We rent handling equipment to factories and warehouses, mostly for a few busy weeks at a time. We need a small driverless tugger that follows magnetic tape on the floor and tows a customer's rack on castors round a one-way loop.

Each unit travels by van to site after site. It will be bumped, stepped on and grabbed by people who have never seen one. Our depot mends it between hires with hand tools. If it dies on a route, one person must be able to roll it clear, even with a flat battery. It has to stop for a person before touching them, to ISO 3691-4. Sites are indoors, 5 to 40 °C, on level concrete that is sometimes damp. A camera records the route.

The maker should be a general machinery builder with its own sheet, welding, machining and assembly shops. It should have regular suppliers of castings, forgings, mouldings, rubber, gears, springs, coatings and electronics.

| Item | Target or limit |
|---|---|
| Volume | 200 a year |
| Works cost | under €9,000 |
| Towed load | 500 kg |
| Speed | 40 m/min |
| Working time per charge | 8 h, at 180 W mean |
| Floor friction | down to 0.4 |
| Floor unevenness | 10 mm |
| Least curve of the tape | 600 mm radius |
| Length without coupling bar; width | 1,200; 480 mm |
| Height over everything | 1,350 mm |
| Camera height | at least 1,000 mm |
| Stop control, above floor | 650 to 950 mm |
| Mass | 150 kg |
| Person stepping on it | 800 N |
| Hand load on anything within reach | 150 N |
| Rack coupling | horizontal 16 mm pin between lugs 125 mm apart, 250 mm above floor |
| Tape | 30 to 50 mm wide |

The designer's answer:

**Pulling 500 kg with a light vehicle**

I budget 115 kg for the tugger, but the pieces add up to about 131 kg, so I size with 131. To start the train at 0.2 m/s² with 3% rolling resistance takes 631 x (0.03 x 9.81 + 0.2), about 310 N. On a floor of 0.4 friction the driven tyres must then carry 775 N.

The drive unit weighs about 30 kg, or 294 N. Ballast for the missing 481 N would be 49 kg, and the vehicle would weigh 180 kg against a limit of 150. So I borrow the body's own weight: four coil springs between frame and drive unit, squeezed from 200 to 100 mm at 1.38 N/mm, press with 138 N each. The tyres then bear 4 x 138 + 294 = 846 N.

For steering I compare three layouts. Two driven wheels fixed to the body are the simplest. In a bend, though, the rack pulls the hitch sideways. Even at half that acceleration, which I set for bends, it takes 500 x (0.03 x 9.81 + 0.1) = 197 N. With the drawbar at 30° that gives 99 N, on a lever of 585 mm. To resist that, the wheels at 300 mm track would need 193 N each way, and one tyre passes only 169 N at 0.4. A single steered wheel works, but it needs one strong drive and a different one for steering. The cost aim and the depot's spares argue for two drives that are alike. I choose a two-wheel head that swivels freely ±90° under the body and steers by the difference of its wheel speeds. Two fixed wheels carry the tail and two castors the front.

Each wheel has a 200 W, 24 V servo gearmotor: 0.64 N m x 10 x 54/18 x 0.9 = 17 N m. Both pull 450 N at a 75 mm radius, against the 310 N needed. At 3,000 rpm the wheel turns at 100 rpm, and 40 m/min asks 85. The spur stage is there for room as well as ratio. A gearmotor is 172 long and the head is 180 wide inside, so the two must lie side by side, one ahead of the axle and one behind. Each axle runs in two 6204 bearings. With the tyre outboard, the weight puts 423 x 103/41 = 1.06 kN on the nearer one. A snatch and the gear's push bring that to about 2.5 kN, still within its static rating of 6.6.

Both motors at their peak could snatch with 900 N if the tyres held, and I build the structure for that. A trailing arm would be the cheap suspension, but the pull would press or lift it differently at every swivel angle. Instead a carriage plate slides on four hardened 30 mm shafts. Their ball bushes take 900 N x 241 mm / 4 = 54 N m each, of 82 allowed. The head hangs from the carriage by a folded yoke and a hollow 40 mm kingpin in two taper roller bearings. It also rocks ±2.8°, which is nearly 15 mm across the track, so both tyres stay down.

**Keeping the tail in line**

Only the rear wheels stop the tail from swinging. I set them 105 mm ahead of the hitch pin and 480 behind the swivel, with a 6 kg steel block over them. In a stop, the rack pushes with 500 x 0.317 = 158 N. At 30° of drawbar that asks 79 x 585/480 = 96 N of side grip. I estimate 112 N on a 0.4 floor, so the tail begins to slide at about 35°.

The drawbar is a flat bar that rises 7° from the hitch to the rack's pin. Its cross tube lets it pitch there but not fold sideways.

**Stopping before a person**

The spring brakes give 2 x 0.25 x 30 / 0.075 = 200 N, which stops the train from 0.67 m/s in 0.70 m. A contact bumper 37 mm deep cannot cover that. A stop within its depth would take 3.8 kN, and dry tyres pass only 510 N. So a safety laser scanner looks ahead. At the 0.7 m/s that the safety relay allows, I need 175 mm of response, 773 of braking, 77 for brake wear, 100 of scanner tolerance, 150 for toes and 200 for reflectors. That is 1,475 mm. At the full 150 kg, braking and wear grow to 796 and 80 mm and the sum to 1,501, so I set the field to 1,550. Below 0.3 m/s the sum at 150 kg is 75 + 146 + 15 + 450 = 686 mm, so a 700 mm field is enough for bends and stations. The contact edge stays as a backup. The frame behind it is sized for 3.7 kN, which is the same sum at my budget of 115 kg; at 41 of 235 MPa in the front member, the difference does no harm.

The scanner stands on the bumper beam, which belongs to the frame, so a dented skin cannot tilt its beam. The scan plane is 110 mm up.

**A body that gets knocked**

A full-height box would be simple, but the 15 kg battery would have to come out over a wall 780 high. I keep the rear deck at 370, with two hatches, and put only the controls and electrics in a front tower.

A load-bearing skin would save a frame but carry every knock into the running gear. I use a welded S235 frame inside a welded 2 mm shell, 3 mm clear all round and held by ten screws. At 200 a year, moulded panels or castings would each need a tool. Laser-cut, folded and welded steel needs none, and a bent panel can be beaten out. The nose is rolled, which asks for a short flat between its bow and each corner.

Welding moves things, so nothing precise depends on it. The bridge that holds the guide shafts is bored in one set-up and bolted onto peelable shims. The frame's shell threads are drilled through the shell itself. Gears are hobbed from 16MnCr5 and case-hardened, and run in closed, greased, milled cases. Hubs are turned aluminium. Only the tyres and lamp lenses are moulded.

The mast is two 30 x 5 bars in S355. A fore-and-aft push of 150 N at its tip, 428 above the tower, gives 64 N m over 1,500 mm³, or 43 MPa. Each folded foot takes half of it as twist: 32 N m over 224 mm³, or 143 MPa of shear. S235 would yield at about 136, S355 at 205.

I buy the gearmotors, drivers, bearings, castors, battery, scanner, safety relay, switchgear and latches.

**Leads, assembly and mending**

The head's leads rise through the kingpin's 25 mm bore and are tied down on the bridge, with free length between for the twist. The motor plugs get their contacts after threading.

The frame is welded first and gets its wheels. The suspension is built on its bridge at the bench and lowered between the rails. The head is hung from below on two shoulder screws. Battery and scanner follow, then the complete shell. The wired electrical plate then goes in through the tower's back, so the depot can swap it whole. Console and hitch come last.

A held button opens the brakes. With a flat battery, a screw under the front hatch lifts the drive wheels 12 mm and the vehicle rolls on its other four.

**Against the brief**

The model that follows has none of the changes that are asked for below, from the larger battery to the lashing points. All of them, and the gentler start, must be made before its release.

- **Towed load, friction, unevenness:** missed once the changes bring it to 150 kg. In a 12 mm dip the tyres still carry 780 N and pass 312 N, but a start then takes 321. At the 0.1 m/s² of bends it takes 256, so every start must be held to that. There is no reserve for a ramp at 0.4. I estimate that the front castors lift at about 430 N of pull, and at about 320 N when the drive wheels stand on a 10 mm hump. Dry tyres pass 510, so the drivers' torque must be limited to keep the pull under 320. The gear cases hang 15 mm above the floor.
- **Speed:** met; 100 rpm at the wheel would give 47 m/min.
- **Working time:** missed with a cold or aged battery, and to be tested with a larger one. 24 V x 60 Ah / 180 W is 8.0 h, with nothing in hand. Cold and age take from that, so a larger battery must go in, at some cost in mass. The present one stands 9 mm under the rear hatch's latch bar, so the bay must be laid out anew for it.
- **600 mm curve:** missed with a full rack at 0.4 friction. The head needs only about 56° of its 90°, but a right-angle bend that tight takes the drawbar past 35°, where a stop slides the tail. The tail block must grow to hold the greatest drawbar angle, which is to be worked out. It shares the 19 kg left with the battery and the other changes, and whether that is enough must be checked. The train must also start more gently. On dry floors it is to be tested.
- **Size:** met, at 1,074 long, 426 wide over the screw heads and 1,208 high.
- **Camera and stop control:** met, at about 1,145 and 788 mm.
- **Mass:** met by estimate at 131 kg, though over my own budget. The changes may take up all that is left, so it must be added up again with them.
- **Step:** the bearer between the hatches sees 800 x 404 / 4 over 750 mm³, or 108 of 235 MPa. I expect the sheet at one corner of a hatch opening to be close to yield, so that corner must be stiffened and then tested. A foot on a hatch has yet to be worked out.
- **Hand load:** missed by the whole vehicle, which can tip: 150 N sideways at the mast's tip makes 150 x 1.208 = 181 N m, and the weight holds at most 131 x 9.81 x 0.14 = 180. As the head rocks freely, the body leans from (1,285 - 846) x 0.14 = 61 N m, or 51 N at the tip, so the mast needs a sprung foot that gives way well before the vehicle tips, at a force to be worked out and tested. The mast holds fore and aft; the mast sideways and the camera's bracket are to be tested. The open side door, on its 0.8 mm hinge, and the open lid must be worked out at 150 N. The radio's aerial is a flat puck, as 150 N at the tip of a plastic whip would make over 120 MPa. Across the puck's face the same push pulls its stud with only 150 x 12 / 20 = 90 N. Its range is to be tested.
- **Rack coupling and tape:** coupling met. The 120 mm tube fits between the lugs, and its 17 mm bore takes the pin, 250 above the floor. The guide sensor rides 25 mm over the tape, and its maker must confirm widths of 30 to 50 mm there.
- **ISO 3691-4:** to be tested on the vehicle, the whole safety chain included.
- **Rolling a dead unit clear:** to be tested with one person.
- **Works cost:** not costed; parts and hours must be added up against the €9,000 before release. Untooled sheet, two drives alike and standard bought units serve it.
- **Volume:** met as far as tooling goes; only the tyre and the lamp lens need moulds.
- **Air at 40 °C:** to be tested with the tower shut.
- **Damp:** not shown. The head's plates and the springs are only blackened and the guide shafts bare, so their rust protection must be settled.
- **Hand tools:** missed for the suspension's springs, which go in under a bench press; a screw clamp for them must be added.
- **Van:** the model has no lashing points yet; they must be added.

design.py (build123d, millimetres) builds the pieces and their assembly, and ends with product, the parts list, where each made piece names the folder of its shop programs. Its other words: bodies: what moves as one, the first standing still; joins: how the copies of a body hold; joints: a tree, each at 0 in the pose drawn; stops: copies that meet at the end of a range; couples: gears, screws, belts and cables; rolls: how it runs on the floor; springs: their two ends; cables: drawn only; order: each copy with the way it comes from, and how far; show: about six seconds of the product at work; along: threaded on before the wire is fixed; yearly: how many are made in a year; spec: the ratings, loads, sizes and flows of such a product; drives: what moves each axis; tools: tool points with their payload. Part 1 of 4:

FILE: design.py
"""Magnetic-tape tugger AGV for 500 kg. x runs forward from the rear face, y to the left, z up from the floor."""

import math
from functools import cache

from build123d import *


# ---- shell
SKIN, FOLD_R = 2, 2  # sheet, and the inside radius of its folds
LENGTH, HALF = 970, 210
SKIRT, DECK, TOP = 35, 370, 780
TOWER_X, KNEE, SLOPE = 670, 732, 9  # the tower's top falls to the front from the knee
BOW_R, CORNER_R, REAR_R, BACK_R = 650, 50, 30, 20
LAND = 3  # flat between the bow and each corner, for the rolls
REAR_SEAM, NOSE_SEAM = 90, 860  # dressed butt welds; the tower's back ends at the knee
NOSE_Z = 52  # lower edge of the nose, behind the bumper
ARCH = [(437, SKIRT), (470, 87), (612, 87), (670, SKIRT)]
SWING_CUT = [(735, SKIRT), (820, 125)]  # swing room of the front castors
SLOT_Z, SLOT_ANGLE, POST_ANGLE = (58, 125), 14, 15  # scanner slot; angles about the bow's centre
NICHE_X, NICHE_GAP, NICHE_TOP, NICHE_SPARE = 880, 46, 142, (953, 22)  # two spare holes lie ahead of the scanner
SCANNER_X, SCANNER_W, SCANNER_R, SCANNER_BASE_H, SCANNER_H = 905, 80, 20, 42, 86
SCANNER_LAMP_Z, SCANNER_SOCKET_Z, SCANNER_SOCKET_L = 24, 26, 6
LUG_Y, LUG_W, LUG_R = 22, 20, 5  # the scanner stands on two lugs of the bumper beam, so that its scan plane clears the slot's upper edge
LAMP_Z, LAMP_H, LAMP_X, LAMP_ANGLE = 203, 12, 892, 11
LENS, LENS_WALL, TONGUE, TONGUE_X = (122, 22), 1.8, 113, 2.5
GAUGE_Z, GAUGE_CUT = 709, (56, 28)
POCKET_Z, POCKET, POCKET_X = 633, 70, 936
HATCH, HATCH_R, HATCH_XS, GAP, LEDGE = (245, 354), 6, (167.5, 474.5), 1, 10
LATCH, LATCH_CUP, LATCH_HOLES, LATCH_TRAVEL, LATCH_DEPTH, LATCH_DROP = (66, 112), (50, 92), (48, 103), 16, 16, 22
BAR_W, BAR_T, BAR_HALF, BAR_R = 25, 4, 172, 7.5  # latch bar
HATCH_RIB, HATCH_RIB_Y = (220, 3, 14), 85
DOOR_AT, DOOR, PULL_X = (265, 191), (252, 116), 255
PULL, PULL_CUP, PULL_HOLES = (88, 62), (68, 46), (78, 48)
PIANO, KNUCKLE, KNUCKLE_GAP = (25, 100, 0.8), 3.6, 2.3  # the door's hinge lies in its front seam
PORT_AT, PORT, PORT_SCREWS, PORT_SPARE = (266, 190), (118, 80), (138, 76), (202, 76)  # for optional charging contacts
VENT_AT, VENT = (268, 113), (30, 10)
RAIL_SCREWS_AT, POST_SCREW_AT = [(414, 339), (414, 298), (838, 344)], (750, 671)
REAR_SCREW_AT = (160, 172)
AERIAL_Y, AERIAL_Z, AERIAL_D, AERIAL_H = 10, 736, 40, 12  # flat, as a hand would break a whip
SERVICE_Z, SERVICE, SERVICE_LAP, SERVICE_T = 543, (336, 322), (18, 8), 1.5  # opening in the tower's back, and its cover
RELEASE_AT = (-110, 742)  # brake release button

# ---- console; u runs down the slope from the knee
LID_U, LID_HALF, LID_BOW, LID_R = (25, 226), 181, 470, 15
HINGE_Y, HINGE_PITCH, HINGE_H, LID_OPEN = 126, 25, 5.5, 108.6  # open, the lid leans on the mast
SCREEN_U, SCREEN, SCREEN_CUT = 93, (102, 128), (93, 119)  # cut-out of a 4.3 inch touch panel
BUTTON_U, BUTTON_Y, BUTTON_HOLE = 126, 128, 22.3  # IEC 60947 22 mm buttons
RESET_AT, GRIP_U, GRIP_CUP, GRIP_PITCH = (150, -92), 193, (24, 92), 106

# ---- mast and bumper
MAST_X, MAST_H, MAST_HALF, MAST_BAR, MAST_FOOT, MAST_PLATE_H = 714, 403, 40, (30, 5), 8, 65
MAST_R, FOOT_SCREW_Y, STUD_Y, TIE_ZS = 7.5, 22, 20, (48, 277)
MAST_BEAM = (32, 8)  # under the tower top, from wall to wall
CAMERA, CAMERA_DROP, CAMERA_PITCH, SADDLE_H = (56, 44, 22), 40, 30, 5
CAMERA_BAND, CAMERA_LENS_AT, CAMERA_LAMP_AT = (13, 18), (10, 2), (-14, 2)
BUMPER_Z, BUMPER_H, BUMPER_ANGLE, CARRIER_T, EDGE_DEPTH = 45, 30, 17.5, 8, 37
BUMPER_GAP, BEAM_DEPTH, BEAM_ANGLE, STRUT_Y, STRUT_TIP = 2, 32, 16.5, 59, 942  # the bumper stands on the frame, clear of the shell

# ---- frame
RAIL_X, RAIL_Z, RAIL_T, RAIL_FLANGE = (32, 875), (260, DECK - 2 * SKIN), 3, 28  # the shell sits on the rails by its hatch ledges
SHIM, SHIM_W, SHIM_HOOK, SHIM_TAIL = 3, 20, 8, 70  # the shell clears the frame by this all round, and is packed to suit once it sits
RAIL_Y, RAIL_WINDOW_XS = HALF - SKIN - SHIM, (110, 245, 730)
CROSS_T, CROSS_R, CROSS_HALF, BEARER_H, STRIP_T = 5, 10, 199, 30, 4
REAR_X, MID_X, FRONT_X = (SKIN + SHIM, 170), (330, 395), (764, 872)  # each cross member's wall, and the ends of its legs
FLOOR_T, REAR_FLOOR_Z, FRONT_FLOOR_Z = 8, 150, 100
PLATE_T = 10
LOOM_D, LEADS_D, TIE_X, LEADS_Y, TIE_LIFT, TIE_EYE = 20, 10, 85, 110, 4.65, 10.9  # bundles that are tied down on the bridge
POST_X, POST_TOP, POST_LEGS = 820, 700, (82, 62)
REAR_WHEEL_AT, REAR_WHEEL_D, REAR_HOLES = (70, 140), 125, (80, 60)  # close under the hitch, as they alone hold the tail sideways
TAIL_WEIGHT, WEIGHT_X, WEIGHT_SCREW_Y = (40, 190, 100), 44, 60  # over the rear wheels, for their side grip
STRAP_Y, STRAP_T, STRAP_TRAIL, STRAP_TAIL = 70, 3, 45, 70  # the antistatic strap's tail drags on the floor beside the guide tape
CASTOR_AT, CASTOR_D, CASTOR_TRAIL, CASTOR_HOLES = (840, 145), 75, 30, (61.5, 51.5)
BATTERY, TRAY, CLAMP_X, CLAMP_Y = (192, 290, 175), (202, 300, 25), 225, 156
PLUG_YS, PLUG_Z = (90, 30), 130  # the battery's load and charge sockets
MAGNET_X, MAGNET_D, MAGNET_L = 152, 12, 24
DOOR_SWITCH_Z, DOOR_SWITCH_L, DOOR_SWITCH_GAP = 222, 30, 2  # it sees the shut door; a charging lead holds the door open
HITCH_X, HITCH_Z, HITCH_PLATE, HITCH_HOLES, JAW_GAP, PIN_D = -35, 220, (130, 100), (96, 66), 10.5, 20
CLIP_HOLE = 4.5
DRAWBAR = (300, 50, 8)  # from the eye to the cross tube, wide, thick
DRAWBAR_KNEE, DRAWBAR_RISE, DRAWBAR_R = 55, 7, 20  # behind the low hitch it rises to the rack's pin, 250 above the floor
CROSS_TUBE = (22, 2.5, 120)  # across, wall, long: on the 16 mm pin between the rack's two lugs it pitches, but cannot fold sideways

# ---- drive head
HEAD_X, WHEEL_D, WHEEL_W, TRACK, RIM_D = 550, 150, 40, 300, 136
RIB_D, RIB_Z = 138, (15, 25)  # round the rim, to key the tyre
HUB_HOLE, HUB_PCD = 25, 86
MODULE, PINION_TEETH, GEAR_TEETH, BACKLASH, GEARHEAD_RATIO = 2, 18, 54, 0.1, 10
MOTOR_OFF = MODULE * (PINION_TEETH + GEAR_TEETH) / 2
HEAD_HALF, HEAD_END, HEAD_Z, END_TOP, COVER_T = 90, 110, (32, 128), 120, 6  # inside the side and end plates
END_SCREW_Z, COVER_SCREW_X = (50, 104), (50, -40)
AXLE_D, COLLAR_Z, AXLE_Z, BEARING_Z = 20, (5, 13), (-49, 65), (-50, -9)  # outward from the side plate's inner face
COLLAR_D, CAP_T, BEARING_OD, BEARING_W, GROOVE = 26, 5, 47, 14, (49.5, 1.85)  # 6204 bearings; groove of a DIN 472 circlip
END_FLOAT = 0.2  # of the outer rings, between shoulder and circlip
RELIEF_D, RELIEF_Z = AXLE_D - 0.1, (BEARING_Z[0] + BEARING_W + 2, BEARING_Z[1] - 2)  # of the axle, between its seats
HOUSING_D, HOUSING_FLANGE, HOUSING_PCD = 56, 80, 68
GEAR_W, PINION_W, PINION_Z, HUB_L, KEY_Z = 16, 18, 12, 26, (26, 53)
AXLE_KEY, MOTOR_KEY = (6, 20, 2.8, 3.5), (5, 16, 2.3, 3)  # DIN 6885: width, length, depth in the hub, depth in the shaft
WHEEL_Z = (TRACK - WHEEL_W) / 2 - HEAD_HALF
PILOT_D, MOTOR_PCD, MOTOR_SHAFT = 40, 52, 14  # flange of a 60 mm planetary gearhead
COUNTERBORE = (9.5, 5.5)  # for M5 cap screws
GUARD_R, GUARD_WALL, GUARD_Z, GUARD_EAR = (60, 34), 3, (30.5, 35.5, 38.5), 12  # round gear and pinion; its floor, the pinion's recess and its face
GUARD_SCREWS, GUARD_BLEND, GEAR_SEAL, PINION_RECESS = [(-50, 38), (80, 36)], 9, (35, 52, 7), 44
ROCK_Z, ROCK_GAP, YOKE_T, YOKE_R, YOKE_W, PIVOT_BORE, PIVOT_GAP = 95, 2, 8, 10, 80, 11.98, 1.4  # the gap holds the flange of a bush
YOKE_Z, YOKE_X = HEAD_Z[1] + COVER_T + ROCK_GAP, HEAD_END + PLATE_T + PIVOT_GAP  # its inner faces
KINGPIN_Z, KINGPIN_D, KINGPIN_BORE, KINGPIN_L, KINGPIN_PILOT, KINGPIN_PCD = YOKE_Z + YOKE_T, 40, 25, 112, 36, 64
CONE_Z, TAPER_OD, TAPER_W = (20, 75), 68, 19  # backs of the two 32008 cones, above the yoke
SWIVEL_SEAL, SLEEVE_H = (50, 72, 8), 10
NUT_H, RING_Z, RING_BORE = 12, 98, 35
SWIVEL_D, SWIVEL_FLANGE, SWIVEL_PCD = 84, 120, 104
CARRIAGE_Z, CARRIAGE, SHAFT_GRID, TRAVEL = 190, (216, 236), (140, 160), 12
# LMF30L ball bushes bear 82 N m each; 900 N at the floor asks 55 N m of a bush, and 71 N m of a shaft's root, which its M12 screw keeps shut up to 170
SHAFT_D, SHAFT_CAP, BUSH_OD, BUSH_L, BUSH_FLANGE, BUSH_PCD, BUSH_SINK = 30, 38, 45, 123, 10, 60, 6.1
SHAFT_SOCKET, SHAFT_FLATS = (SHAFT_D + 0.02, 3), (27, 8)
BRIDGE_W, BRIDGE_HALF, BRIDGE_WAIST, FINGER_W = 204, 172, 119, 40  # it passes down between the rails, and stands on four fingers
SEAT_Y, SEAT_BACK, SEAT_SCREW_Y = 144, 20, 158
SEAT_HOLE, SEAT_SHIM, SEAT_WASHER = 12, (8.4, 24, 2), (8.4, 23, 4)  # wide holes and peeled shims take up what the welding leaves
SHAFT_Z = CARRIAGE_Z - BUSH_FLANGE - TRAVEL
BRIDGE_Z = SHAFT_Z + BUSH_L + 2 * TRAVEL
# 1.38 N/mm and 138 N each: with the head's weight the tyres bear 850 N, and 780 N in the deepest dip
SPRING_OD, SPRING_WIRE, SPRING_COILS, SPRING_FREE, SPRING_L = 58, 4, 12, 200, 100
SPRING_TOP = CARRIAGE_Z + PLATE_T + SPRING_L
PRELOAD_BAR_T, PRELOAD_BAR_W, SPRING_EYE = 5, 30, (BUSH_OD + 2, SPRING_OD + 6)
PRELOAD_PITCH, PRELOAD_L, PRELOAD_DOG, DOG_HOLE = 50, 40, (5.5, 4), 5.8  # two screws set each bar 10 up or down, which is a tenth of the preload
LIFT_Y, LIFT_L, LIFT_WASHER = -102, 150, 2  # run down under the front hatch, this screw lifts the drive wheels, and a dead vehicle rolls on its castors
SWIVEL, STOP_R, STOP_D, STOP_L, LIMIT_ANGLE, LIMIT_D = 90, 74, 20, 30, 96, 12
LIMIT_DROP = CARRIAGE_Z + PLATE_T - KINGPIN_Z - STOP_L - 2
READER_AT, READER_LIFT = (50, 14), 40
GUIDE_AT, GUIDE, GUIDE_SCREW_Y, GUIDE_FOOT_Z = (148, 25), (25, 160, 23), 30, 64
TAG_AT, TAG, TAG_FOOT_Z = (815, 33), (80, 80, 25), 125

# ---- electrical plate; it faces the opening in the tower's back, and places on it are (to the right, up)
PANEL_X, PANEL_HALF, PANEL_Z, PANEL_SCREW_Y = POST_X - RAIL_T - SKIN, 160, (386, 700), 152
DRIVER, DRIVER_AT = (76, 118, 34), [(-50, 448), (50, 448)]
RESISTOR_AT, FEED_AT, FEED_H = (122, 470), (-122, 450), 20
MOTOR_PLUG, MOTOR_PLUG_NOSE, MOTOR_HEADER, ENCODER_PLUG = (22, 16, 22), (20, 14, 10), (26, 20), (15, 32)
DIN_Z, DIN_L = 560, 300
MODULES = {  # places along the rail, width, height, depth, terminals in a row
    "Plus block": ([-132], 27, 66, 50, 2), "Minus block": ([-103], 27, 66, 50, 2), "Contactor": ([-65, -18], 45, 77, 90, 2),
    "Breaker": ([16], 18, 80, 70, 2), "Converter": ([47], 40, 90, 90, 2), "Safety relay": ([92], 45, 99, 95, 9), "Radio": ([132], 30, 90, 70, 2)}
BOARD, BOARD_Z, BOARD_T, BOARD_LIFT = (220, 84), 655, 1.6, 8
SOCKETS = {name: (-91 + 26 * k, y) for y, row in (
    (33, ["radio", "camera", "start", "panel", "encoder", "limit left", "limit right", "speaker"]),
    (-33, ["lamp left", "safety", "supply", "driver left", "driver right", "guide", "tag", "lamp right"])) for k, name in enumerate(row)}
SOCKETS["scanner"] = (-96, 0)
LAMP_BOARD, LAMP_SCREW_XS = (114, 20), (-43, 53)  # each screw stands where the lens is deep enough for it
SPEAKER_Z, CHARGE_AT, FUSE_AT, FUSE_XS = 200, (168, 205), (151, 215), (-18, -6, 6, 18)

PITCH = {3: 0.5, 4: 0.7, 5: 0.8, 6: 1, 8: 1.25, 10: 1.5, 12: 1.75}
CLEAR = {3: 3.4, 4: 4.5, 5: 5.5, 6: 6.6, 8: 9, 10: 11, 12: 13.5}
CLINCH = {3: (4.2, 6.3, 1.5), 4: (5.4, 7.9, 2), 5: (6.4, 8.7, 2)}  # self-clinching nuts: hole, body, height
TIGHT = 0.02  # interference of the seats of rings that are pressed
SUNK = 2.24  # head of an ISO 10642 screw, in diameters
CUT, KEEP = Mode.SUBTRACT, Mode.INTERSECT
UP, DOWN, FORE, AFT, LEFT, RIGHT = (0, 0, 1), (0, 0, -1), (1, 0, 0), (-1, 0, 0), (0, 1, 0), (0, -1, 0)


def sin(degrees):
    return math.sin(math.radians(degrees))


def cos(degrees):
    return math.cos(math.radians(degrees))


def at(x, y, z, way):
    """A place whose z points that way."""
    return Plane((x, y, z), z_dir=way).location


def grid(x, y, z=0):
    return [Pos(i * x / 2, j * y / 2, z) for i in (-1, 1) for j in (-1, 1)]


def circle_of(diameter, z=0):
    return [Rot(0, 0, a) * Pos(diameter / 2, 0, z) for a in (45, 135, 225, 315)]


def on(frames, places):
    return [frame * place for frame in frames for place in places]


# ---- what follows from the sizes
BOW_X = LENGTH - BOW_R
BOW_ANGLE = math.degrees(math.asin((HALF - CORNER_R) / math.hypot(BOW_R - CORNER_R, LAND)) - math.atan2(LAND, BOW_R - CORNER_R))
CORNER_X = BOW_X + (BOW_R - CORNER_R) * cos(BOW_ANGLE) - LAND * sin(BOW_ANGLE)
STOP_ANGLE = SWIVEL - 2 * math.degrees(math.asin(STOP_D / 2 / STOP_R))
ROCK = math.degrees(math.acos((YOKE_Z - ROCK_GAP - ROCK_Z) / math.hypot(YOKE_W / 2, YOKE_Z - ROCK_Z)) - math.atan2(YOKE_W / 2, YOKE_Z - ROCK_Z))
BATTERY_Z = REAR_FLOOR_Z + FLOOR_T + SKIN
DOOR_SWITCH_FACE = HALF - SKIN - DOOR_SWITCH_GAP - CROSS_HALF


def bow(angle, inset=0):
    """A point of the nose in plan."""
    return BOW_X + (BOW_R - inset) * cos(angle), (BOW_R - inset) * sin(angle)


# ---- places
FLIP = Rot(180, 0, 0)
HEAD = Pos(HEAD_X, 0, 0)
CONSOLE = Pos(KNEE, 0, TOP) * Rot(0, SLOPE, 0)
PANEL = Plane((PANEL_X, 0, 0), RIGHT, AFT).location
MAST = Pos(MAST_X, 0, TOP)
HATCHES = [Pos(x, 0, DECK) for x in HATCH_XS]
SIDE_DOOR = Plane((DOOR_AT[0], HALF, DOOR_AT[1]), FORE, LEFT).location
DOOR_PULL = Pos(PULL_X - DOOR_AT[0], -7, 0)
DOOR_HINGE = SIDE_DOOR * Pos(DOOR[0] / 2, 0, KNUCKLE / 2 - SKIN - PIANO[2])
DOOR_OPEN = 180 - 2 * math.degrees(math.atan2(SKIN + PIANO[2] - KNUCKLE / 2, KNUCKLE_GAP))
SERVICE_COVER = Plane((TOWER_X, 0, SERVICE_Z), RIGHT, AFT).location
RELEASE_BUTTON = Plane((TOWER_X, *RELEASE_AT), RIGHT, AFT).location
BUMPER = Pos(BOW_X, 0, BUMPER_Z)
PORT_COVER = Plane((PORT_AT[0], SKIN - HALF, PORT_AT[1]), FORE, RIGHT).location
SWITCH = Plane((POCKET_X, 0, POCKET_Z), LEFT, FORE).location
GAUGE = Plane((LENGTH, 0, GAUGE_Z), LEFT, FORE).location
AERIAL = Plane((TOWER_X, AERIAL_Y, AERIAL_Z), RIGHT, AFT).location
SCANNER = Pos(SCANNER_X, 0, BUMPER_Z + PLATE_T / 2)
LAMPS = [Pos(0, 0, LAMP_Z), Pos(0, 0, LAMP_Z) * FLIP]
CHORD = Vector(LAMP_X - 10, HALF - SKIN - 2), Vector(*bow(LAMP_ANGLE - 1.2, SKIN + 2))  # the lens's back
LAMP_BACK = Plane((CHORD[0] + CHORD[1]) / 2, CHORD[0] - CHORD[1], (CHORD[0] - CHORD[1]).cross(Vector(UP))).location
WING = Vector(NICHE_X, NICHE_GAP), Vector(*bow(SLOT_ANGLE, SKIN + 0.1))
WINGS = [Pos(0, 0, (SLOT_Z[0] + NICHE_TOP) / 2) * turn * Plane(WING[0], WING[1] - WING[0], Vector(UP).cross(WING[1] - WING[0])).location for turn in (Pos(), FLIP)]
HINGES = [Pos(LID_U[0] - GAP / 2, y, 0) for y in (HINGE_Y, -HINGE_Y)]
STOP_BUTTON, START_BUTTON, RESET_BUTTON = (CONSOLE * Pos(*p) for p in ((BUTTON_U, BUTTON_Y), (BUTTON_U, -BUTTON_Y), RESET_AT))
CAMERA_SEAT = Plane((MAST_BAR[0] / 2 + 2 * SKIN, 0, -CAMERA_DROP), LEFT, FORE).location  # from the mast's top
POSTS = [Pos(POST_X, 0, (RAIL_Z[1] + POST_TOP) / 2) * turn for turn in (Pos(), FLIP)]
POST_HOLE = POST_SCREW_AT[1] - (RAIL_Z[1] + POST_TOP) / 2
REAR_WHEELS = [Pos(REAR_WHEEL_AT[0], s * REAR_WHEEL_AT[1], REAR_FLOOR_Z) for s in (1, -1)]
CASTORS = [Pos(CASTOR_AT[0], s * CASTOR_AT[1], FRONT_FLOOR_Z) for s in (1, -1)]
HITCH = Plane((REAR_X[0], 0, HITCH_Z), LEFT, AFT).location
DROP_PIN = Pos(HITCH_X, 0, HITCH_Z + JAW_GAP / 2 + PLATE_T)
CLIP_DROP = JAW_GAP + 2 * PLATE_T + 3
DRAWBAR_EYE = Pos(HITCH_X, 0, HITCH_Z - DRAWBAR[2] / 2)
RACK_PIN = DRAWBAR_EYE * Pos(-DRAWBAR_KNEE, 0, 0) * Rot(0, DRAWBAR_RISE, 0) * at(DRAWBAR_KNEE - DRAWBAR[0], 0, DRAWBAR[2] / 2, LEFT)
WEIGHT_SEAT = Pos(WEIGHT_X, 0, REAR_FLOOR_Z + FLOOR_T)
DRIVES = [HEAD * Rot(0, 0, a) * Plane((0, HEAD_HALF, WHEEL_D / 2), AFT, LEFT).location for a in (0, 180)]  # left, right
AXLES = on(DRIVES, [Rot(0, 0, 90)])
MOTORS = on(DRIVES, [Pos(MOTOR_OFF, 0, 0) * Rot(0, 0, 180)])
ENDS = [HEAD * Rot(0, 0, a) * Plane.YZ.offset(HEAD_END).location for a in (0, 180)]  # front, rear
PIVOTS = on(ENDS, [Pos(0, ROCK_Z, PLATE_T)])
KINGPIN = HEAD * Pos(0, 0, KINGPIN_Z)
GLANDS = [at(36, 0, y - HEAD_HALF, FORE) for y in (-13, 0, 13)]
NIPPLE = at(-SWIVEL_FLANGE / 2, 0, CARRIAGE_Z - KINGPIN_Z - 5, AFT)
LIFT = Pos(0, LIFT_Y, 0)
SHAFTS = on([HEAD], grid(*SHAFT_GRID))
STOPS = [Rot(0, 0, a) * Pos(STOP_R, 0, 0) for a in (STOP_ANGLE, -STOP_ANGLE)]
LIMITS = [Rot(0, 0, a) * Pos(STOP_R, 0, 0) for a in (LIMIT_ANGLE, -LIMIT_ANGLE)]
READER_POSTS = [Pos(READER_AT[0], s * READER_AT[1], 0) for s in (1, -1)]
CARRIAGE_TOP = HEAD * Pos(0, 0, CARRIAGE_Z + PLATE_T)
CONTROLLER = PANEL * Pos(0, BOARD_Z, BOARD_LIFT)
RESISTOR, FEED = Pos(*RESISTOR_AT), Pos(*FEED_AT) * Rot(0, 0, 90)
SPEAKER = Plane((FRONT_X[0] + CROSS_T, 0, SPEAKER_Z), LEFT, FORE).location
CHARGE_SOCKET = Plane((MID_X[0], *CHARGE_AT), LEFT, AFT).location
FUSE_BOX = Plane((MID_X[0] + CROSS_T, *FUSE_AT), LEFT, FORE).location
TIES = [(d, Pos(x, y, PLATE_T) * Rot(0, 0, 90)) for d, x, y in ((LOOM_D, TIE_X, 0), (LEADS_D, -TIE_X, LEADS_Y), (LEADS_D, TIE_X, LEADS_Y))]
STRAP = Pos(MID_X[0] - 30, STRAP_Y, REAR_FLOOR_Z) * FLIP

# ---- screw holes, each at the face that the head bears on
SIDE_HOLES = [*RAIL_SCREWS_AT, POST_SCREW_AT]
SHELL_SEATS = [at(x, s * HALF, z, (0, s, 0)) for s in (1, -1) for x, z in SIDE_HOLES] + [at(0, s * REAR_SCREW_AT[0], REAR_SCREW_AT[1], AFT) for s in (1, -1)]
SERVICE_HOLES = [Pos(s * (SERVICE[0] + SERVICE_LAP[0]) / 2, y, 0) for s in (-1, 1) for y in (-140, 0, 140)]
*CARRIER_HOLES, EDGE_LEAD = [Rot(0, 0, a) * at(BOW_R + BUMPER_GAP + CARRIER_T, 0, 0, FORE) for a in (-14, -3, 3, 14, 0)]  # about the bow's centre
SCANNER_HOLES = [Pos(0, y, -PLATE_T) * FLIP for y in (-LUG_Y, LUG_Y)]
HINGE_HOLES = {side: on(HINGES, [Pos(side * HINGE_PITCH / 2, y, 0) for y in (-HINGE_PITCH / 2, HINGE_PITCH / 2)]) for side in (-1, 1)}
CLAMP_SCREW = Pos(0, SCREEN_CUT[1] / 2 + 4.5, -13)
GRIP_HOLES = [Pos(0, s * GRIP_PITCH / 2, 0) for s in (-1, 1)]
BAR_HOLES = [Pos(-LATCH_TRAVEL, y, -LATCH_DROP - BAR_T) * FLIP for y in (-12, 12)]
FOOT_HOLES, STUD_HOLES = ([Pos(0, s * y, 0) for s in (1, -1)] for y in (FOOT_SCREW_Y, STUD_Y))
CAMERA_HOLES = [Pos(s * CAMERA_PITCH / 2, 0, -SKIN) * FLIP for s in (-1, 1)]
LAMP_HOLES = [Pos(x, 0, 0) for x in LAMP_SCREW_XS]
CLAMP_HOLES = [Pos(CLAMP_X, s * CLAMP_Y, 0) for s in (-1, 1)]
MAGNET, DOOR_SWITCH = (at(MAGNET_X, CROSS_HALF, z, LEFT) for z in (DOOR_AT[1], DOOR_SWITCH_Z))
WEIGHT_HOLES = [Pos(0, s * WEIGHT_SCREW_Y, -FLOOR_T) * FLIP for s in (-1, 1)]
SEAT_HOLES, PRELOAD_HOLES = grid(BRIDGE_W - FINGER_W, 2 * SEAT_SCREW_Y), grid(PRELOAD_PITCH, SHAFT_GRID[1])
TIE_HOLES = [place * Pos(d / 2 + TIE_EYE, 0, 0) for d, place in TIES]
FUSE_HOLES = [Pos(s * 20, -33, 0) for s in (-1, 1)]
END_HOLES = [Pos(s * (HEAD_END + PLATE_T / 2), z - WHEEL_D / 2, PLATE_T) for s in (-1, 1) for z in END_SCREW_Z]
COVER_HOLES = [at(x, HEAD_Z[1] - WHEEL_D / 2, PLATE_T / 2, LEFT) for x in COVER_SCREW_X]
GUARD_HOLES = [Pos(x, s * y, 0) for x, y in GUARD_SCREWS for s in (1, -1)]
RING_SCREW = at(0.01 - RING_BORE / 2 - 12, 0, 6, AFT)
GUIDE_FOOT_HOLES = [Pos(y, GUIDE_FOOT_Z, PLATE_T + SKIN) for y in (-GUIDE_SCREW_Y, GUIDE_SCREW_Y)]
GUIDE_HOLES = [Pos(0, y, GUIDE[2] + SKIN) for y in (-GUIDE_SCREW_Y, GUIDE_SCREW_Y)]
TAG_FOOT_HOLES = [at(FRONT_X[0] - SKIN, y, TAG_FOOT_Z, AFT) for y in (-20, 20)]
TAG_HOLES = [Pos(-10, y, TAG[2] + SKIN) for y in (-20, 20)]
PANEL_HOLES = [Pos(s * PANEL_SCREW_Y, POST_SCREW_AT[1] - k * POST_HOLE, 0) for s in (-1, 1) for k in (0, 2)]
DRIVER_HOLES = [Pos(0, s * (DRIVER[1] / 2 - 5), 0) for s in (-1, 1)]
DIN_HOLES = [Pos(s * (DIN_L / 2 - 20), 0, 0) for s in (-1, 1)]
RESISTOR_HOLES, FEED_HOLES = [Pos(s * 9.9, s * 9.15, 0) for s in (-1, 1)], [Pos(s * 28, 0, 0) for s in (-1, 1)]
MOTOR_SOCKET, ENCODER_SOCKET = (Pos(s * 18, -37, DRIVER[2]) for s in (-1, 1))
BOARD_HOLES = grid(210, 74) + grid(52, 74)
SPEAKER_HOLES = [Pos(s * 42, 0, 0) for s in (-1, 1)]
CHARGE_HOLES = [Pos(0, s * 9.5, 0) for s in (-1, 1)]  # 50 A two-pole battery connector


# ---- features that many pieces share
def rod(diameter, z0, z1, mode=Mode.ADD):
    with Locations((0, 0, (z0 + z1) / 2)):
        Cylinder(diameter / 2, abs(z1 - z0), mode=mode)


def block(x0, x1, y0, y1, z0, z1, mode=Mode.ADD):
    with Locations(((x0 + x1) / 2, (y0 + y1) / 2, (z0 + z1) / 2)):
        Box(abs(x1 - x0), abs(y1 - y0), abs(z1 - z0), mode=mode)


def pad(length, width, radius, z0, z1, mode=Mode.ADD):
    """A block about z with rounded upright corners."""
    with BuildPart() as solid:
        with BuildSketch(Plane.XY.offset(min(z0, z1))):
            RectangleRounded(length, width, radius)
        extrude(amount=abs(z1 - z0))
    add(solid.part, mode=mode)


def turned(*corners, mode=Mode.ADD):
    """A body of revolution about z; corners are (diameter, z)."""
    with BuildPart() as solid:
        with BuildSketch(Plane.XZ):
            Polygon(*[(d / 2, z) for d, z in corners], align=None)
        revolve(axis=Axis.Z)
    add(solid.part, mode=mode)


def holes(places, diameter, depth, above=0):
    with Locations(*places):
        rod(diameter, above, -depth, CUT)


def blind_taps(places, m, depth):
    """Tapped holes, drilled three pitches deeper than the thread."""
    core, floor = m - PITCH[m], -depth - 3 * PITCH[m]
    with Locations(*places):
        turned((0, 0), (m, 0), (m, -depth), (core, -depth), (core, floor), (0, floor - 0.3 * core), mode=CUT)


def countersinks(places, m, depth):
    """Clearance holes for ISO 10642 screws."""
    cone = (SUNK * m - CLEAR[m]) / 2
    with Locations(*places):
        turned((0, 0), (SUNK * m, 0), (CLEAR[m], -cone), (CLEAR[m], -depth), (0, -depth), mode=CUT)


def hexagon(across, z0, z1, mode=Mode.ADD):
    with BuildPart() as solid:
        with BuildSketch(Plane.XY.offset(min(z0, z1))):
            RegularPolygon(across / 2, 6, major_radius=False)
        extrude(amount=abs(z1 - z0))
    add(solid.part, mode=mode)


def folded(corners, thickness, radius):
    """The section of folded sheet: one face runs through the corners, and the metal lies to its left."""
    points = [Vector(*c) for c in corners]
    normals = [Vector(UP).cross(b - a).normalized() for a, b in zip(points, points[1:])]
    pairs = list(zip([normals[0], *normals], [*normals, normals[-1]]))
    others = [p + (a + b) * (thickness / (1 + a.dot(b))) for p, (a, b) in zip(points, pairs)]
    with BuildSketch() as section:
        Polygon(*[(p.X, p.Y) for p in points + others[::-1]], align=None)
        for near, far, (a, b) in list(zip(points, others, pairs))[1:-1]:
            inner, outer = (far, near) if a.cross(b).Z > 0 else (near, far)
            fillet(section.vertices().sort_by_distance(outer)[0], radius + thickness)
            fillet(section.vertices().sort_by_distance(inner)[0], radius)
    return section.sketch


def channel(width, height, thickness, radius):
    """The section of a U that stands on y = 0, by its outside sizes."""
    return folded([(-width / 2, height), (-width / 2, 0), (width / 2, 0), (width / 2, height)], thickness, radius)


def pan(length, width, height):
    """A tray of shell sheet with four flanges and relieved corners."""
    relief = 2 * (FOLD_R + SKIN + 1)
    extrude(Plane.XZ * channel(length, height, SKIN, FOLD_R), (width - relief) / 2, both=True)
    extrude(Plane.YZ * channel(width, height, SKIN, FOLD_R), (length - relief) / 2, both=True)


# ================================================================ shell
@cache
def plan(inset=0, back=0, radius=REAR_R):
    """The outline of the body seen from above, from its back to the nose."""
    y, r = HALF - inset, CORNER_R - inset
    with BuildSketch() as outline:
        with BuildLine():
            nose = CenterArc((BOW_X, 0), BOW_R - inset, -BOW_ANGLE, 2 * BOW_ANGLE)
            for s, end in ((-1, nose @ 0), (1, nose @ 1)):
                land = PolarLine(end, LAND, s * (90 + BOW_ANGLE))
                RadiusArc(land @ 1, (CORNER_X, s * y), -s * r)
            FilletPolyline((CORNER_X, y), (back + inset, y), (back + inset, -y), (CORNER_X, -y), radius=radius - inset)
        make_face()
    return outline.sketch


def wall(z0, z1, back=0, radius=REAR_R):
    extrude(Pos(0, 0, z0) * plan(0, back, radius), z1 - z0, UP)
    extrude(Pos(0, 0, z0) * plan(SKIN, back, radius), z1 - z0, UP, mode=CUT)


def below_top():
    """Trims a wall where the sloping top lies on it."""
    with Locations(CONSOLE):
        block(-100, 400, -2 * HALF, 2 * HALF, -SKIN, 100, CUT)


def lamp_slot():
    """The left lamp's slot round the corner, about z = 0, square to the sheet all along."""
    with BuildPart() as slot:
        with BuildSketch():
            Polygon((LAMP_X, HALF + 5), (LAMP_X, HALF - 40), bow(LAMP_ANGLE, 20), bow(LAMP_ANGLE, -10), (LENGTH, HALF + 5), align=None)
        extrude(amount=LAMP_H / 2, both=True)
        with Locations(at(LAMP_X, HALF, 0, LEFT), at(*bow(LAMP_ANGLE), 0, (cos(LAMP_ANGLE), sin(LAMP_ANGLE), 0))):
            rod(LAMP_H - 0.04, -8, 4)
    return slot.part


def make_shell():
    """The nose: the bow and its two corners, rolled, with a flat end on each side."""
    with BuildPart() as shell:
        wall(NOSE_Z, TOP)
        block(-1, NOSE_SEAM, -HALF, HALF, 0, TOP, CUT)
        below_top()
        with BuildSketch(Plane.XY.offset(SLOT_Z[0])):  # scanner slot
            Polygon((BOW_X, 0), bow(-SLOT_ANGLE, -40), bow(SLOT_ANGLE, -40), align=None)
        extrude(amount=SLOT_Z[1] - SLOT_Z[0], mode=CUT)
        with BuildSketch():  # the castors' swing room runs on round the corners
            Polygon(bow(POST_ANGLE, 80), bow(POST_ANGLE, -40), (LENGTH, 2 * HALF), (NOSE_SEAM - 20, 2 * HALF), (NOSE_SEAM - 20, bow(POST_ANGLE, 80)[1]), align=None)
            mirror(about=Plane.XZ)
        extrude(amount=SWING_CUT[1][1], mode=CUT)
        with Locations(*LAMPS):
            add(lamp_slot(), mode=CUT)
        with Locations(GAUGE):
            pad(*GAUGE_CUT, 1, -10, 1, CUT)
        with Locations(SWITCH):
            pad(POCKET, POCKET, 2, 0, LENGTH - POCKET_X + 1, CUT)
    return shell.part


@cache
def side_outline():
    """A flat side between its seams, as (x, z)."""
    knee = TOP - SKIN / cos(SLOPE)
    with BuildSketch() as outline:
        Polygon((REAR_SEAM, SKIRT), *ARCH, *SWING_CUT, (NOSE_SEAM, SWING_CUT[1][1]), (NOSE_SEAM, knee - (NOSE_SEAM - KNEE) * sin(SLOPE) / cos(SLOPE)),
                (KNEE, knee), (KNEE, DECK - SKIN), (REAR_SEAM, DECK - SKIN), align=None)
        fillet([outline.vertices().sort_by_distance(p)[0] for p in ARCH + SWING_CUT[:1]], 15)
        fillet(outline.vertices().sort_by_distance(SWING_CUT[1])[0], 40)
        with Locations(*SIDE_HOLES):  # they take a drill bush: the frame is drilled through them once both are welded
            Circle(CLEAR[5] / 2, mode=CUT)
    return outline.sketch


def make_left_side():
    with BuildPart() as side:
        extrude(Plane.XZ.offset(-HALF) * side_outline(), SKIN, RIGHT)
        with Locations(SIDE_DOOR * Pos((KNUCKLE_GAP - GAP) / 2, 0, 0)):
            pad(DOOR[0] + GAP + KNUCKLE_GAP, DOOR[1] + 2 * GAP, 4, -SKIN, 0, CUT)
    return side.part


def make_right_side():
    with BuildPart() as side:
        extrude(Plane.XZ.offset(HALF) * side_outline(), SKIN, LEFT)
        with BuildSketch(Plane.XZ):
            with Locations(PORT_AT):
                RectangleRounded(*PORT, 3)
                with GridLocations(*PORT_SCREWS, 2, 2):
                    Circle(CLEAR[3] / 2)
                with GridLocations(*PORT_SPARE, 2, 2):
                    Circle(CLEAR[5] / 2)
            with Locations(VENT_AT):
                SlotOverall(*VENT)
        extrude(amount=HALF, mode=CUT)
    return side.part


def make_rear_panel():
    """The tail, with both rear corners from the press brake."""
    with BuildPart() as panel:
        wall(SKIRT, DECK - SKIN)
        block(-1, REAR_SEAM, -HALF, HALF, 0, DECK, KEEP)
        with Locations(HITCH):  # the clevis bears on the frame
            pad(HITCH_PLATE[0] + 2 * SHIM, HITCH_PLATE[1] + 2 * SHIM, 8 + SHIM, 0, SKIN + SHIM, CUT)
        holes(SHELL_SEATS[-2:], CLEAR[5], SKIN)
    return panel.part


def make_tower_back():
    """With both its corners from the press brake."""
    with BuildPart() as back:
        wall(DECK, TOP - SKIN, TOWER_X, BACK_R)
        block(0, KNEE, -HALF, HALF, 0, TOP, KEEP)
        with Locations(SERVICE_COVER):  # the electrical plate passes through
            pad(*SERVICE, 4, -SKIN, 0, CUT)
        holes(on([SERVICE_COVER], SERVICE_HOLES), CLINCH[4][0], SKIN)
        holes([AERIAL], 6.5, SKIN)  # SMA bulkhead socket
        holes([RELEASE_BUTTON], 16.2, SKIN)
    return back.part


def make_service_cover():
    with BuildPart() as cover:
        pad(SERVICE[0] + 2 * SERVICE_LAP[0], SERVICE[1] + 2 * SERVICE_LAP[1], 8, 0, SERVICE_T)
        holes(on(SERVICE_HOLES, [FLIP]), CLEAR[4], SERVICE_T)
    return cover.part


@cache
def make_shell_shim():  # it hangs by its hooks on one screw or two, even while these are loose; cut in 1 to 5 mm sheet
    pitch = RAIL_SCREWS_AT[0][1] - RAIL_SCREWS_AT[1][1]
    with BuildPart() as shim:
        with BuildSketch():
            with Locations((0, -SHIM_TAIL)):
                RectangleRounded(SHIM_W, SHIM_TAIL + pitch + SHIM_W / 2, 3, align=(Align.CENTER, Align.MIN))
            with Locations((0, 0), (0, pitch)):
                with Locations((0, -SHIM_HOOK / 2)):
                    SlotCenterToCenter(SHIM_HOOK, CLEAR[4], rotation=90, mode=CUT)
                with Locations((-SHIM_W / 2, -SHIM_HOOK)):
                    Rectangle(SHIM_W, CLEAR[4], mode=CUT)
        extrude(amount=SHIM / 2, both=True)
    return shim.part


def make_deck():
    with BuildPart() as deck:
        extrude(plan(), -SKIN, UP)
        block(0, KNEE, -HALF, HALF, -SKIN, 0, KEEP)
        with Locations((KNEE, 0)):  # the cables rise into the tower
            pad(2 * (KNEE - TOWER_X - 8), 2 * (HALF - 10), BACK_R - 8, -SKIN, 0, CUT)
        with Locations(*[(x, 0) for x in HATCH_XS]):
            pad(HATCH[0] + 2 * GAP, HATCH[1] + 2 * GAP, HATCH_R + GAP, -SKIN, 0, CUT)
    return deck.part


def lid_outline(grow=0):
    with BuildSketch() as outline:
        with Locations((LID_U[1] - LID_BOW, 0)):
            Circle(LID_BOW + grow)
        with Locations((LID_U[0] - grow, 0)):
            Rectangle(LID_BOW, 2 * (LID_HALF + grow), align=(Align.MIN, Align.CENTER), mode=KEEP)
        fillet(outline.vertices(), LID_R + grow)
    return outline.sketch


def make_tower_top():
    run = LENGTH + 10 - KNEE
    with BuildPart() as top:
        extrude(Plane.XZ * folded([(KNEE + run, TOP - run * sin(SLOPE) / cos(SLOPE)), (KNEE, TOP), (TOWER_X - 5, TOP)], SKIN, FOLD_R), HALF + 5, both=True)
        extrude(plan(0, TOWER_X, BACK_R), TOP + 5, UP, mode=KEEP)
        extrude(top.faces().filter_by(Plane(CONSOLE)).sort_by(Axis.Z)[0], -SKIN)  # its edge is cut square
        extrude(CONSOLE * lid_outline(GAP), 2 * SKIN, both=True, mode=CUT)
        holes(on([CONSOLE], HINGE_HOLES[-1]), CLINCH[4][0], SKIN)
        holes(on([MAST], FOOT_HOLES), CLEAR[6], SKIN)
        holes([MAST], 9, SKIN)  # camera lead
    return top.part


def make_mast_beam():
    with BuildPart() as beam:
        block(-MAST_BEAM[0] / 2, MAST_BEAM[0] / 2, SKIN - HALF, HALF - SKIN, -MAST_BEAM[1], 0)
        holes(FOOT_HOLES, 6, MAST_BEAM[1])
        holes([Pos()], 14, MAST_BEAM[1])  # room for the grommet
    return beam.part


def make_console_ledge():
    with BuildPart() as ledge:
        extrude(lid_outline(LEDGE - 3), SKIN, DOWN)
        extrude(lid_outline(3 - LEDGE), SKIN, DOWN, mode=CUT)
    return ledge.part


@cache
def make_hatch_ledge():
    with BuildPart() as ledge:
        with BuildSketch():
            RectangleRounded(HATCH[0] + 2 * LEDGE, HATCH[1] + 2 * LEDGE, HATCH_R + LEDGE)
            RectangleRounded(HATCH[0] - 2 * LEDGE, HATCH[1] - 2 * LEDGE, 5, mode=CUT)
            RectangleRounded(BAR_W + 4, 2 * BAR_HALF + 5, 2, mode=CUT)  # the latch bar's way out lies in the middle, so a hatch latches either way round
        extrude(amount=-SKIN)
    return ledge.part


@cache
def make_niche_plate():
    """Floor and roof of the scanner's niche."""
    corner = bow(POST_ANGLE, -10)
    with BuildPart() as plate:
        with BuildSketch():
            Polygon((NICHE_X - 8, 0), (NICHE_X - 8, NICHE_GAP + 2), (WING[1].X - 8, WING[1].Y + 4), corner, (LENGTH + 10, corner[1]), (LENGTH + 10, 0), align=None)
            mirror(about=Plane.XZ)
            add(plan(SKIN), mode=KEEP)
            with Locations((SCANNER_X + SCANNER_W / 2 + SHIM, 0)):  # the floor passes down round the scanner
                RectangleRounded(2 * SCANNER_W, SCANNER_W + 2 * SHIM, SCANNER_R + SHIM, align=(Align.MAX, Align.CENTER), mode=CUT)
        extrude(amount=-SKIN)
        holes([Pos(NICHE_SPARE[0], s * NICHE_SPARE[1], 0) for s in (-1, 1)], CLEAR[4], SKIN)
    return plate.part


@cache
def make_niche_wing():
    with BuildPart() as wing:
        with BuildSketch():
            Rectangle(round((WING[1] - WING[0]).length, 1), NICHE_TOP - SLOT_Z[0], align=(Align.MIN, Align.CENTER))
        extrude(amount=SKIN)
    return wing.part


def make_switch_pocket():
    with BuildPart() as pocket:
        pan(POCKET + 2 * SKIN, POCKET + 2 * SKIN, LENGTH - POCKET_X + SKIN)
        with Locations(at(0, 0, BOW_X - POCKET_X + SKIN, LEFT)):  # its rim follows the bow
            Cylinder(BOW_R - SKIN, 2 * POCKET, mode=KEEP)
        rod(BUTTON_HOLE, 0, SKIN, CUT)
        block(-1.6, 1.6, 0, 24.1 - BUTTON_HOLE / 2, 0, SKIN, CUT)  # IEC 60947 key notch, against turning
    return pocket.part

@cache
def make_hatch():
    with BuildPart() as hatch:
        pad(*HATCH, HATCH_R, -SKIN, 0)
        pad(LATCH_CUP[0] + 1, LATCH_CUP[1] + 1, 4, -SKIN, 0, CUT)
        holes(grid(*LATCH_HOLES), CLINCH[3][0], SKIN)
    return hatch.part


@cache
def make_hatch_rib():
    length, thickness, depth = HATCH_RIB
    with BuildPart() as rib:
        with BuildSketch(Plane.XZ) as outline:
            Rectangle(length, depth, align=(Align.CENTER, Align.MAX))
            chamfer(outline.vertices().group_by(Axis.Y)[0], 8)
        extrude(amount=thickness / 2, both=True)
    return rib.part


@cache
def make_latch_bar():  # its turned-up ends hook under the ledge
    with BuildPart() as bar:
        extrude(Plane.YZ * channel(2 * BAR_HALF, LATCH_DROP + BAR_T - 2 * SKIN - 0.5, BAR_T, BAR_R), BAR_W / 2, both=True)
        holes([Pos(0, p.position.Y, BAR_T) for p in BAR_HOLES], CLEAR[3], BAR_T)
    return bar.part


def make_side_door():
    with BuildPart() as door:
        with Locations((-KNUCKLE_GAP / 2, 0)):
            pad(DOOR[0] - KNUCKLE_GAP, DOOR[1], 3, -SKIN, 0)
        with Locations(DOOR_PULL):
            pad(PULL_CUP[0] + 1, PULL_CUP[1] + 1, 4, -SKIN, 0, CUT)
        holes(on([DOOR_PULL], grid(*PULL_HOLES)), CLINCH[3][0], SKIN)
    return door.part


def make_port_cover():
    with BuildPart() as cover:
        pad(PORT_SPARE[0] + 20, PORT_SPARE[1] + 20, 4, -SKIN, 0)
        holes(grid(*PORT_SCREWS), CLINCH[3][0], SKIN)
        holes(grid(*PORT_SPARE), CLINCH[5][0], SKIN)
    return cover.part


def make_console_lid():
    with BuildPart() as lid:
        extrude(lid_outline(), SKIN, DOWN)
        with Locations((SCREEN_U, 0)):
            pad(*SCREEN_CUT, 1, -SKIN, 0, CUT)
        with Locations((GRIP_U, 0)):
            pad(GRIP_CUP[0] + 1, GRIP_CUP[1] + 1, 8, -SKIN, 0, CUT)
        holes([Pos(BUTTON_U, y, 0) for y in (BUTTON_Y, -BUTTON_Y)], BUTTON_HOLE, SKIN)
        holes([Pos(*RESET_AT)], 16.2, SKIN)
        holes(on([Pos(GRIP_U, 0, 0)], GRIP_HOLES), CLINCH[3][0], SKIN)
        holes(HINGE_HOLES[1], CLINCH[4][0], SKIN)
    return lid.part


def up_to_nose(sketch, draft, inset, mode=Mode.ADD):
    """Draws a sketch on the lens's back out to a face that runs parallel to the nose."""
    with BuildPart() as solid:
        extrude(sketch, 40, UP, taper=draft)
        extrude(LAMP_BACK.inverse() * plan(inset), LENS[1], both=True, mode=KEEP)
    add(solid.part, mode=mode)


@cache
def make_lamp_lens():
    """A tongue that fills the slot, on a flange that is bonded behind the nose and carries the board."""
    with BuildSketch() as flange:
        Rectangle(*LENS)
    with BuildSketch() as room:
        Rectangle(LENS[0] - 3 * LENS_WALL, LENS[1] - 2 * LENS_WALL)
    with BuildSketch() as tongue, Locations((TONGUE_X, 0)):
        SlotOverall(TONGUE, LAMP_H - 0.8)
    with BuildSketch() as pilot:  # for a 2.9 tapping screw
        Circle(1.15)
    with BuildSketch() as boss:
        Circle(2.8)
    with BuildPart() as lens:
        up_to_nose(flange.sketch, 1, SKIN + 0.2)
        up_to_nose(tongue.sketch, 0.6, -0.1)
        up_to_nose(room.sketch, 1, SKIN + 0.2 + LENS_WALL, CUT)
        for place in LAMP_HOLES:
            up_to_nose(place * boss.sketch, -0.6, SKIN + 1)
            up_to_nose(place * pilot.sketch, 0.5, SKIN + 0.5, CUT)
    return lens.part


def make_bumper_carrier():
    with BuildPart() as carrier:
        with BuildSketch(Plane.XZ.rotated((0, 0, -BUMPER_ANGLE))):
            with Locations((BOW_R + BUMPER_GAP + CARRIER_T / 2, 0)):
                Rectangle(CARRIER_T, BUMPER_H)
        revolve(axis=Axis.Z, revolution_arc=2 * BUMPER_ANGLE)
        countersinks(CARRIER_HOLES, 5, 2 * CARRIER_T)
        holes([EDGE_LEAD], 6, 2 * CARRIER_T)  # lead of the contact edge
    return carrier.part


@cache
def make_mast_leg():
    with BuildPart() as leg:
        extrude(Plane.YZ * folded([(MAST_FOOT, 0), (MAST_HALF, 0), (MAST_HALF, MAST_H), (0, MAST_H)], MAST_BAR[1], MAST_R), MAST_BAR[0] / 2, both=True)
        holes([FOOT_HOLES[0] * FLIP], CLEAR[6], MAST_BAR[1])
        holes([Pos(0, 0, MAST_H) * STUD_HOLES[0]], 4, MAST_BAR[1])
    return leg.part


def make_mast_plate():
    with BuildPart() as plate:
        with BuildSketch(Plane.YZ) as outline:
            Rectangle(2 * (MAST_HALF - MAST_BAR[1]), MAST_PLATE_H + MAST_BAR[1], align=(Align.CENTER, Align.MAX))
            chamfer(outline.vertices().group_by(Axis.Y)[-1], MAST_BAR[1])
        extrude(amount=STRIP_T / 2, both=True)
    return plate.part


def make_camera_bracket():
    front = MAST_BAR[0] / 2 + SKIN
    with BuildPart() as bracket:
        extrude(Plane.XZ * folded([(3 - MAST_BAR[0] / 2, 0), (front, 0), (front, -CAMERA_DROP - CAMERA[1] / 2)], SKIN, FOLD_R), CAMERA[0] / 2, both=True)
        holes(on(STUD_HOLES, [FLIP]), CLEAR[4], SKIN)
        holes(on([CAMERA_SEAT], CAMERA_HOLES), CLEAR[3], SKIN)
    return bracket.part


# ================================================================ frame
def make_left_rail():
    inner = RAIL_Y - RAIL_FLANGE
    with BuildPart() as rail:
        section = folded([(inner, RAIL_Z[0]), (RAIL_Y, RAIL_Z[0]), (RAIL_Y, RAIL_Z[1]), (inner, RAIL_Z[1])], RAIL_T, RAIL_T)
        extrude(Plane.YZ.offset(RAIL_X[0]) * section, RAIL_X[1] - RAIL_X[0], FORE)
        holes([at(x, RAIL_Y, z, LEFT) for x, z in RAIL_SCREWS_AT], 4, RAIL_T)
        with Locations(*[Plane((x, RAIL_Y, sum(RAIL_Z) / 2), FORE, LEFT) for x in RAIL_WINDOW_XS]):
            pad(110, 60, 20, -RAIL_T, 0, CUT)
    return rail.part


def make_right_rail():
    with BuildPart() as rail:
        add(mirror(make_left_rail(), Plane.XZ, mode=Mode.PRIVATE))
    return rail.part


def cross_member(span, floor_z, window):
    """A U in plan, from a floor up to the rails, with two windows."""
    x, end = span
    z = floor_z + FLOOR_T
    section = folded([(end, CROSS_HALF), (x, CROSS_HALF), (x, -CROSS_HALF), (end, -CROSS_HALF)], CROSS_T, CROSS_R)
    extrude(Pos(0, 0, z) * section, RAIL_Z[0] - z, UP)
    with Locations(*[Plane((x, y, (z + RAIL_Z[0]) / 2), LEFT, FORE) for y in (-window[0], window[0])]):
        pad(window[1], RAIL_Z[0] - z - 50, 12, 0, CROSS_T, CUT)


def make_rear_member():
    with BuildPart() as member:
        cross_member(REAR_X, REAR_FLOOR_Z, (120, 60))
        with Locations(HITCH):
            pad(HITCH_PLATE[0] + 24, HITCH_PLATE[1] + 24, 10, 0, -CROSS_T)
        holes(on([HITCH], grid(*HITCH_HOLES)), CLEAR[10], CROSS_T)
        holes([MAGNET, DOOR_SWITCH], MAGNET_D, CROSS_T)  # M12 x 1
        holes(SHELL_SEATS[-2:], 4, REAR_X[0] + CROSS_T)
    return member.part


def make_middle_member():
    with BuildPart() as member:
        cross_member(MID_X, REAR_FLOOR_Z, (70, 100))
        holes(on([FUSE_BOX], FUSE_HOLES), 4, CROSS_T)
        holes(on([CHARGE_SOCKET], CHARGE_HOLES), 3, CROSS_T)
    return member.part


def make_front_member():
    with BuildPart() as member:
        cross_member(FRONT_X, FRONT_FLOOR_Z, (115, 112))
        holes(on([SPEAKER], SPEAKER_HOLES), 4, CROSS_T)
        holes(TAG_FOOT_HOLES, 5, CROSS_T + SKIN)
    return member.part


def make_rear_floor():
    with BuildPart() as floor:
        with BuildSketch() as outline:
            with Locations((REAR_X[0], 0)):
                Rectangle(MID_X[0] + CROSS_T + 10 - REAR_X[0], 2 * CROSS_HALF, align=(Align.MIN, Align.CENTER))
            fillet(outline.vertices().group_by(Axis.X)[0], CROSS_R + CROSS_T)
            with Locations((HATCH_XS[0], 0)):
                RectangleRounded(200, 170, 20, mode=CUT)
        extrude(amount=FLOOR_T)
        under = Pos(0, 0, -REAR_FLOOR_Z)
        holes(on([under], on(REAR_WHEELS, on(grid(*REAR_HOLES), [FLIP]))), 8, FLOOR_T)
        holes([*on(CLAMP_HOLES, [FLIP]), under * STRAP], 6, FLOOR_T)
        holes(on([under * WEIGHT_SEAT], WEIGHT_HOLES), CLEAR[8], FLOOR_T)
    return floor.part


def make_tail_weight():
    with BuildPart() as weight:
        Box(*TAIL_WEIGHT, align=(Align.CENTER, Align.CENTER, Align.MIN))
        blind_taps(on([Pos(0, 0, FLOOR_T)], WEIGHT_HOLES), 8, 16)
    return weight.part


def make_front_floor():
    tip = CASTOR_AT[0] + 42
    with BuildPart() as floor:
        with BuildSketch() as outline:
            Polygon((FRONT_X[0], 0), (FRONT_X[0], CROSS_HALF), (tip, CROSS_HALF), (tip, 105), (TAG_AT[0], 50), (TAG_AT[0], 0), align=None)
            mirror(about=Plane.XZ)
            fillet(outline.vertices().group_by(Axis.X)[0], CROSS_R + CROSS_T)
            fillet(outline.vertices().filter_by_position(Axis.X, TAG_AT[0] - 1, tip + 1), 6)
        extrude(amount=FLOOR_T)
        holes(on([Pos(0, 0, -FRONT_FLOOR_Z)], on(CASTORS, on(grid(*CASTOR_HOLES), [FLIP]))), 8, FLOOR_T)
    return floor.part


def make_bumper_beam():
    """It passes under the nose and backs the bumper from end to end; the contact edge's lead leaves between the scanner's two lugs."""
    with BuildPart() as beam:
        with BuildSketch(Plane.XZ.rotated((0, 0, -BEAM_ANGLE))):
            with Locations((BOW_R + BUMPER_GAP, 0)):
                Rectangle(BEAM_DEPTH, PLATE_T, align=(Align.MAX, Align.CENTER))
        revolve(axis=Axis.Z, revolution_arc=2 * BEAM_ANGLE)
        with BuildSketch():
            for y in (LUG_Y, -LUG_Y):
                SlotCenterPoint(((SCANNER_X + LENGTH - LUG_W) / 2 - BOW_X, y), (SCANNER_X - BOW_X, y), LUG_W)
        extrude(amount=PLATE_T / 2, both=True)
        fillet(beam.edges().filter_by(Axis.Z).sort_by_distance((BOW_R + BUMPER_GAP - BEAM_DEPTH, 0, 0))[:4], LUG_R)
        holes(on([BUMPER.inverse() * SCANNER], SCANNER_HOLES), CLEAR[5], PLATE_T)
        with Locations((0, STRUT_Y), (0, -STRUT_Y)):
            block(0, STRUT_TIP - BOW_X, -FLOOR_T / 2 - 0.1, FLOOR_T / 2 + 0.1, -PLATE_T, PLATE_T, CUT)
        blind_taps(on(CARRIER_HOLES, [Pos(0, 0, -CARRIER_T)]), 5, 11)
        holes([EDGE_LEAD], 6, CARRIER_T + BEAM_DEPTH + 1)
    return beam.part


@cache
def make_bumper_strut():
    """From the front floor, between tag reader and castor, and under the scanner's niche."""
    with BuildPart() as strut:
        with BuildSketch(Plane.XZ) as outline:
            Polygon((FRONT_X[0], FRONT_FLOOR_Z), (FRONT_X[0], FRONT_FLOOR_Z - 20), (TAG_AT[0] + 10, SKIRT), (STRUT_TIP, SKIRT), (STRUT_TIP, NOSE_Z),
                    (NICHE_X - 10, NOSE_Z), (TAG_AT[0] + 7, FRONT_FLOOR_Z), align=None)
            fillet([outline.vertices().sort_by_distance(p)[0] for p in ((NICHE_X - 10, NOSE_Z), (TAG_AT[0] + 10, SKIRT))], 20)
        extrude(amount=FLOOR_T / 2, both=True)
    return strut.part


def make_deck_bearer():
    """On edge under the strip between the hatches; its ends lie in the rails."""
    top, flange, web, inner = DECK - SKIN, RAIL_Z[1] - RAIL_T, RAIL_Y - RAIL_T, RAIL_Y - RAIL_FLANGE - 0.5
    with BuildPart() as bearer:
        with BuildSketch(Plane.YZ):
            Polygon((0, top - BEARER_H), (web, top - BEARER_H), (web, flange - RAIL_T), (web - RAIL_T, flange), (inner, flange), (inner, top), (0, top), align=None)
            mirror(about=Plane.YZ)
        extrude(amount=CROSS_T / 2, both=True)
    return bearer.part


def make_bridge():
    """The four sockets are bored in one set-up, and set the guide shafts parallel; it is bolted in, so no weld draws it."""
    d, depth = SHAFT_SOCKET
    with BuildPart() as bridge:
        with BuildSketch():
            RectangleRounded(BRIDGE_W, 2 * BRIDGE_HALF, 10)
            RectangleRounded(130, 100, 30, mode=CUT)  # the head's cables twist in this
            with GridLocations(1, 2 * BRIDGE_HALF, 1, 2):
                RectangleRounded(BRIDGE_W - 2 * FINGER_W, 2 * (BRIDGE_HALF - BRIDGE_WAIST), 20, mode=CUT)
            with GridLocations(*SHAFT_GRID, 2, 2):
                Circle(CLEAR[12] / 2, mode=CUT)
            with Locations(*SEAT_HOLES):
                Circle(SEAT_HOLE / 2, mode=CUT)
            with Locations(LIFT):
                Circle(CLEAR[10] / 2, mode=CUT)
        extrude(amount=PLATE_T)
        with Locations(*grid(*SHAFT_GRID)):
            turned((0, 0), (d + 1, 0), (d, 0.5), (d, depth), (0, depth), mode=CUT)
        holes(TIE_HOLES, 5, PLATE_T)
        holes(on(PRELOAD_HOLES, [FLIP]), 8, PLATE_T)
    return bridge.part


@cache
def make_bridge_seat():
    """Welded along a rail's web; two of the bridge's fingers stand on it."""
    web = RAIL_Y - RAIL_T
    with BuildPart() as seat:
        with BuildSketch() as outline:
            with Locations((0, SEAT_Y)):
                Rectangle(BRIDGE_W, web - SEAT_Y, align=(Align.CENTER, Align.MIN))
                RectangleRounded(BRIDGE_W - 2 * FINGER_W, 2 * (web - SEAT_BACK - SEAT_Y), 20, mode=CUT)
            fillet(outline.vertices().group_by(Axis.Y)[0], 10)
        extrude(amount=-FLOOR_T)
        holes([hole for hole in SEAT_HOLES if hole.position.Y > 0], 8, FLOOR_T)
    return seat.part
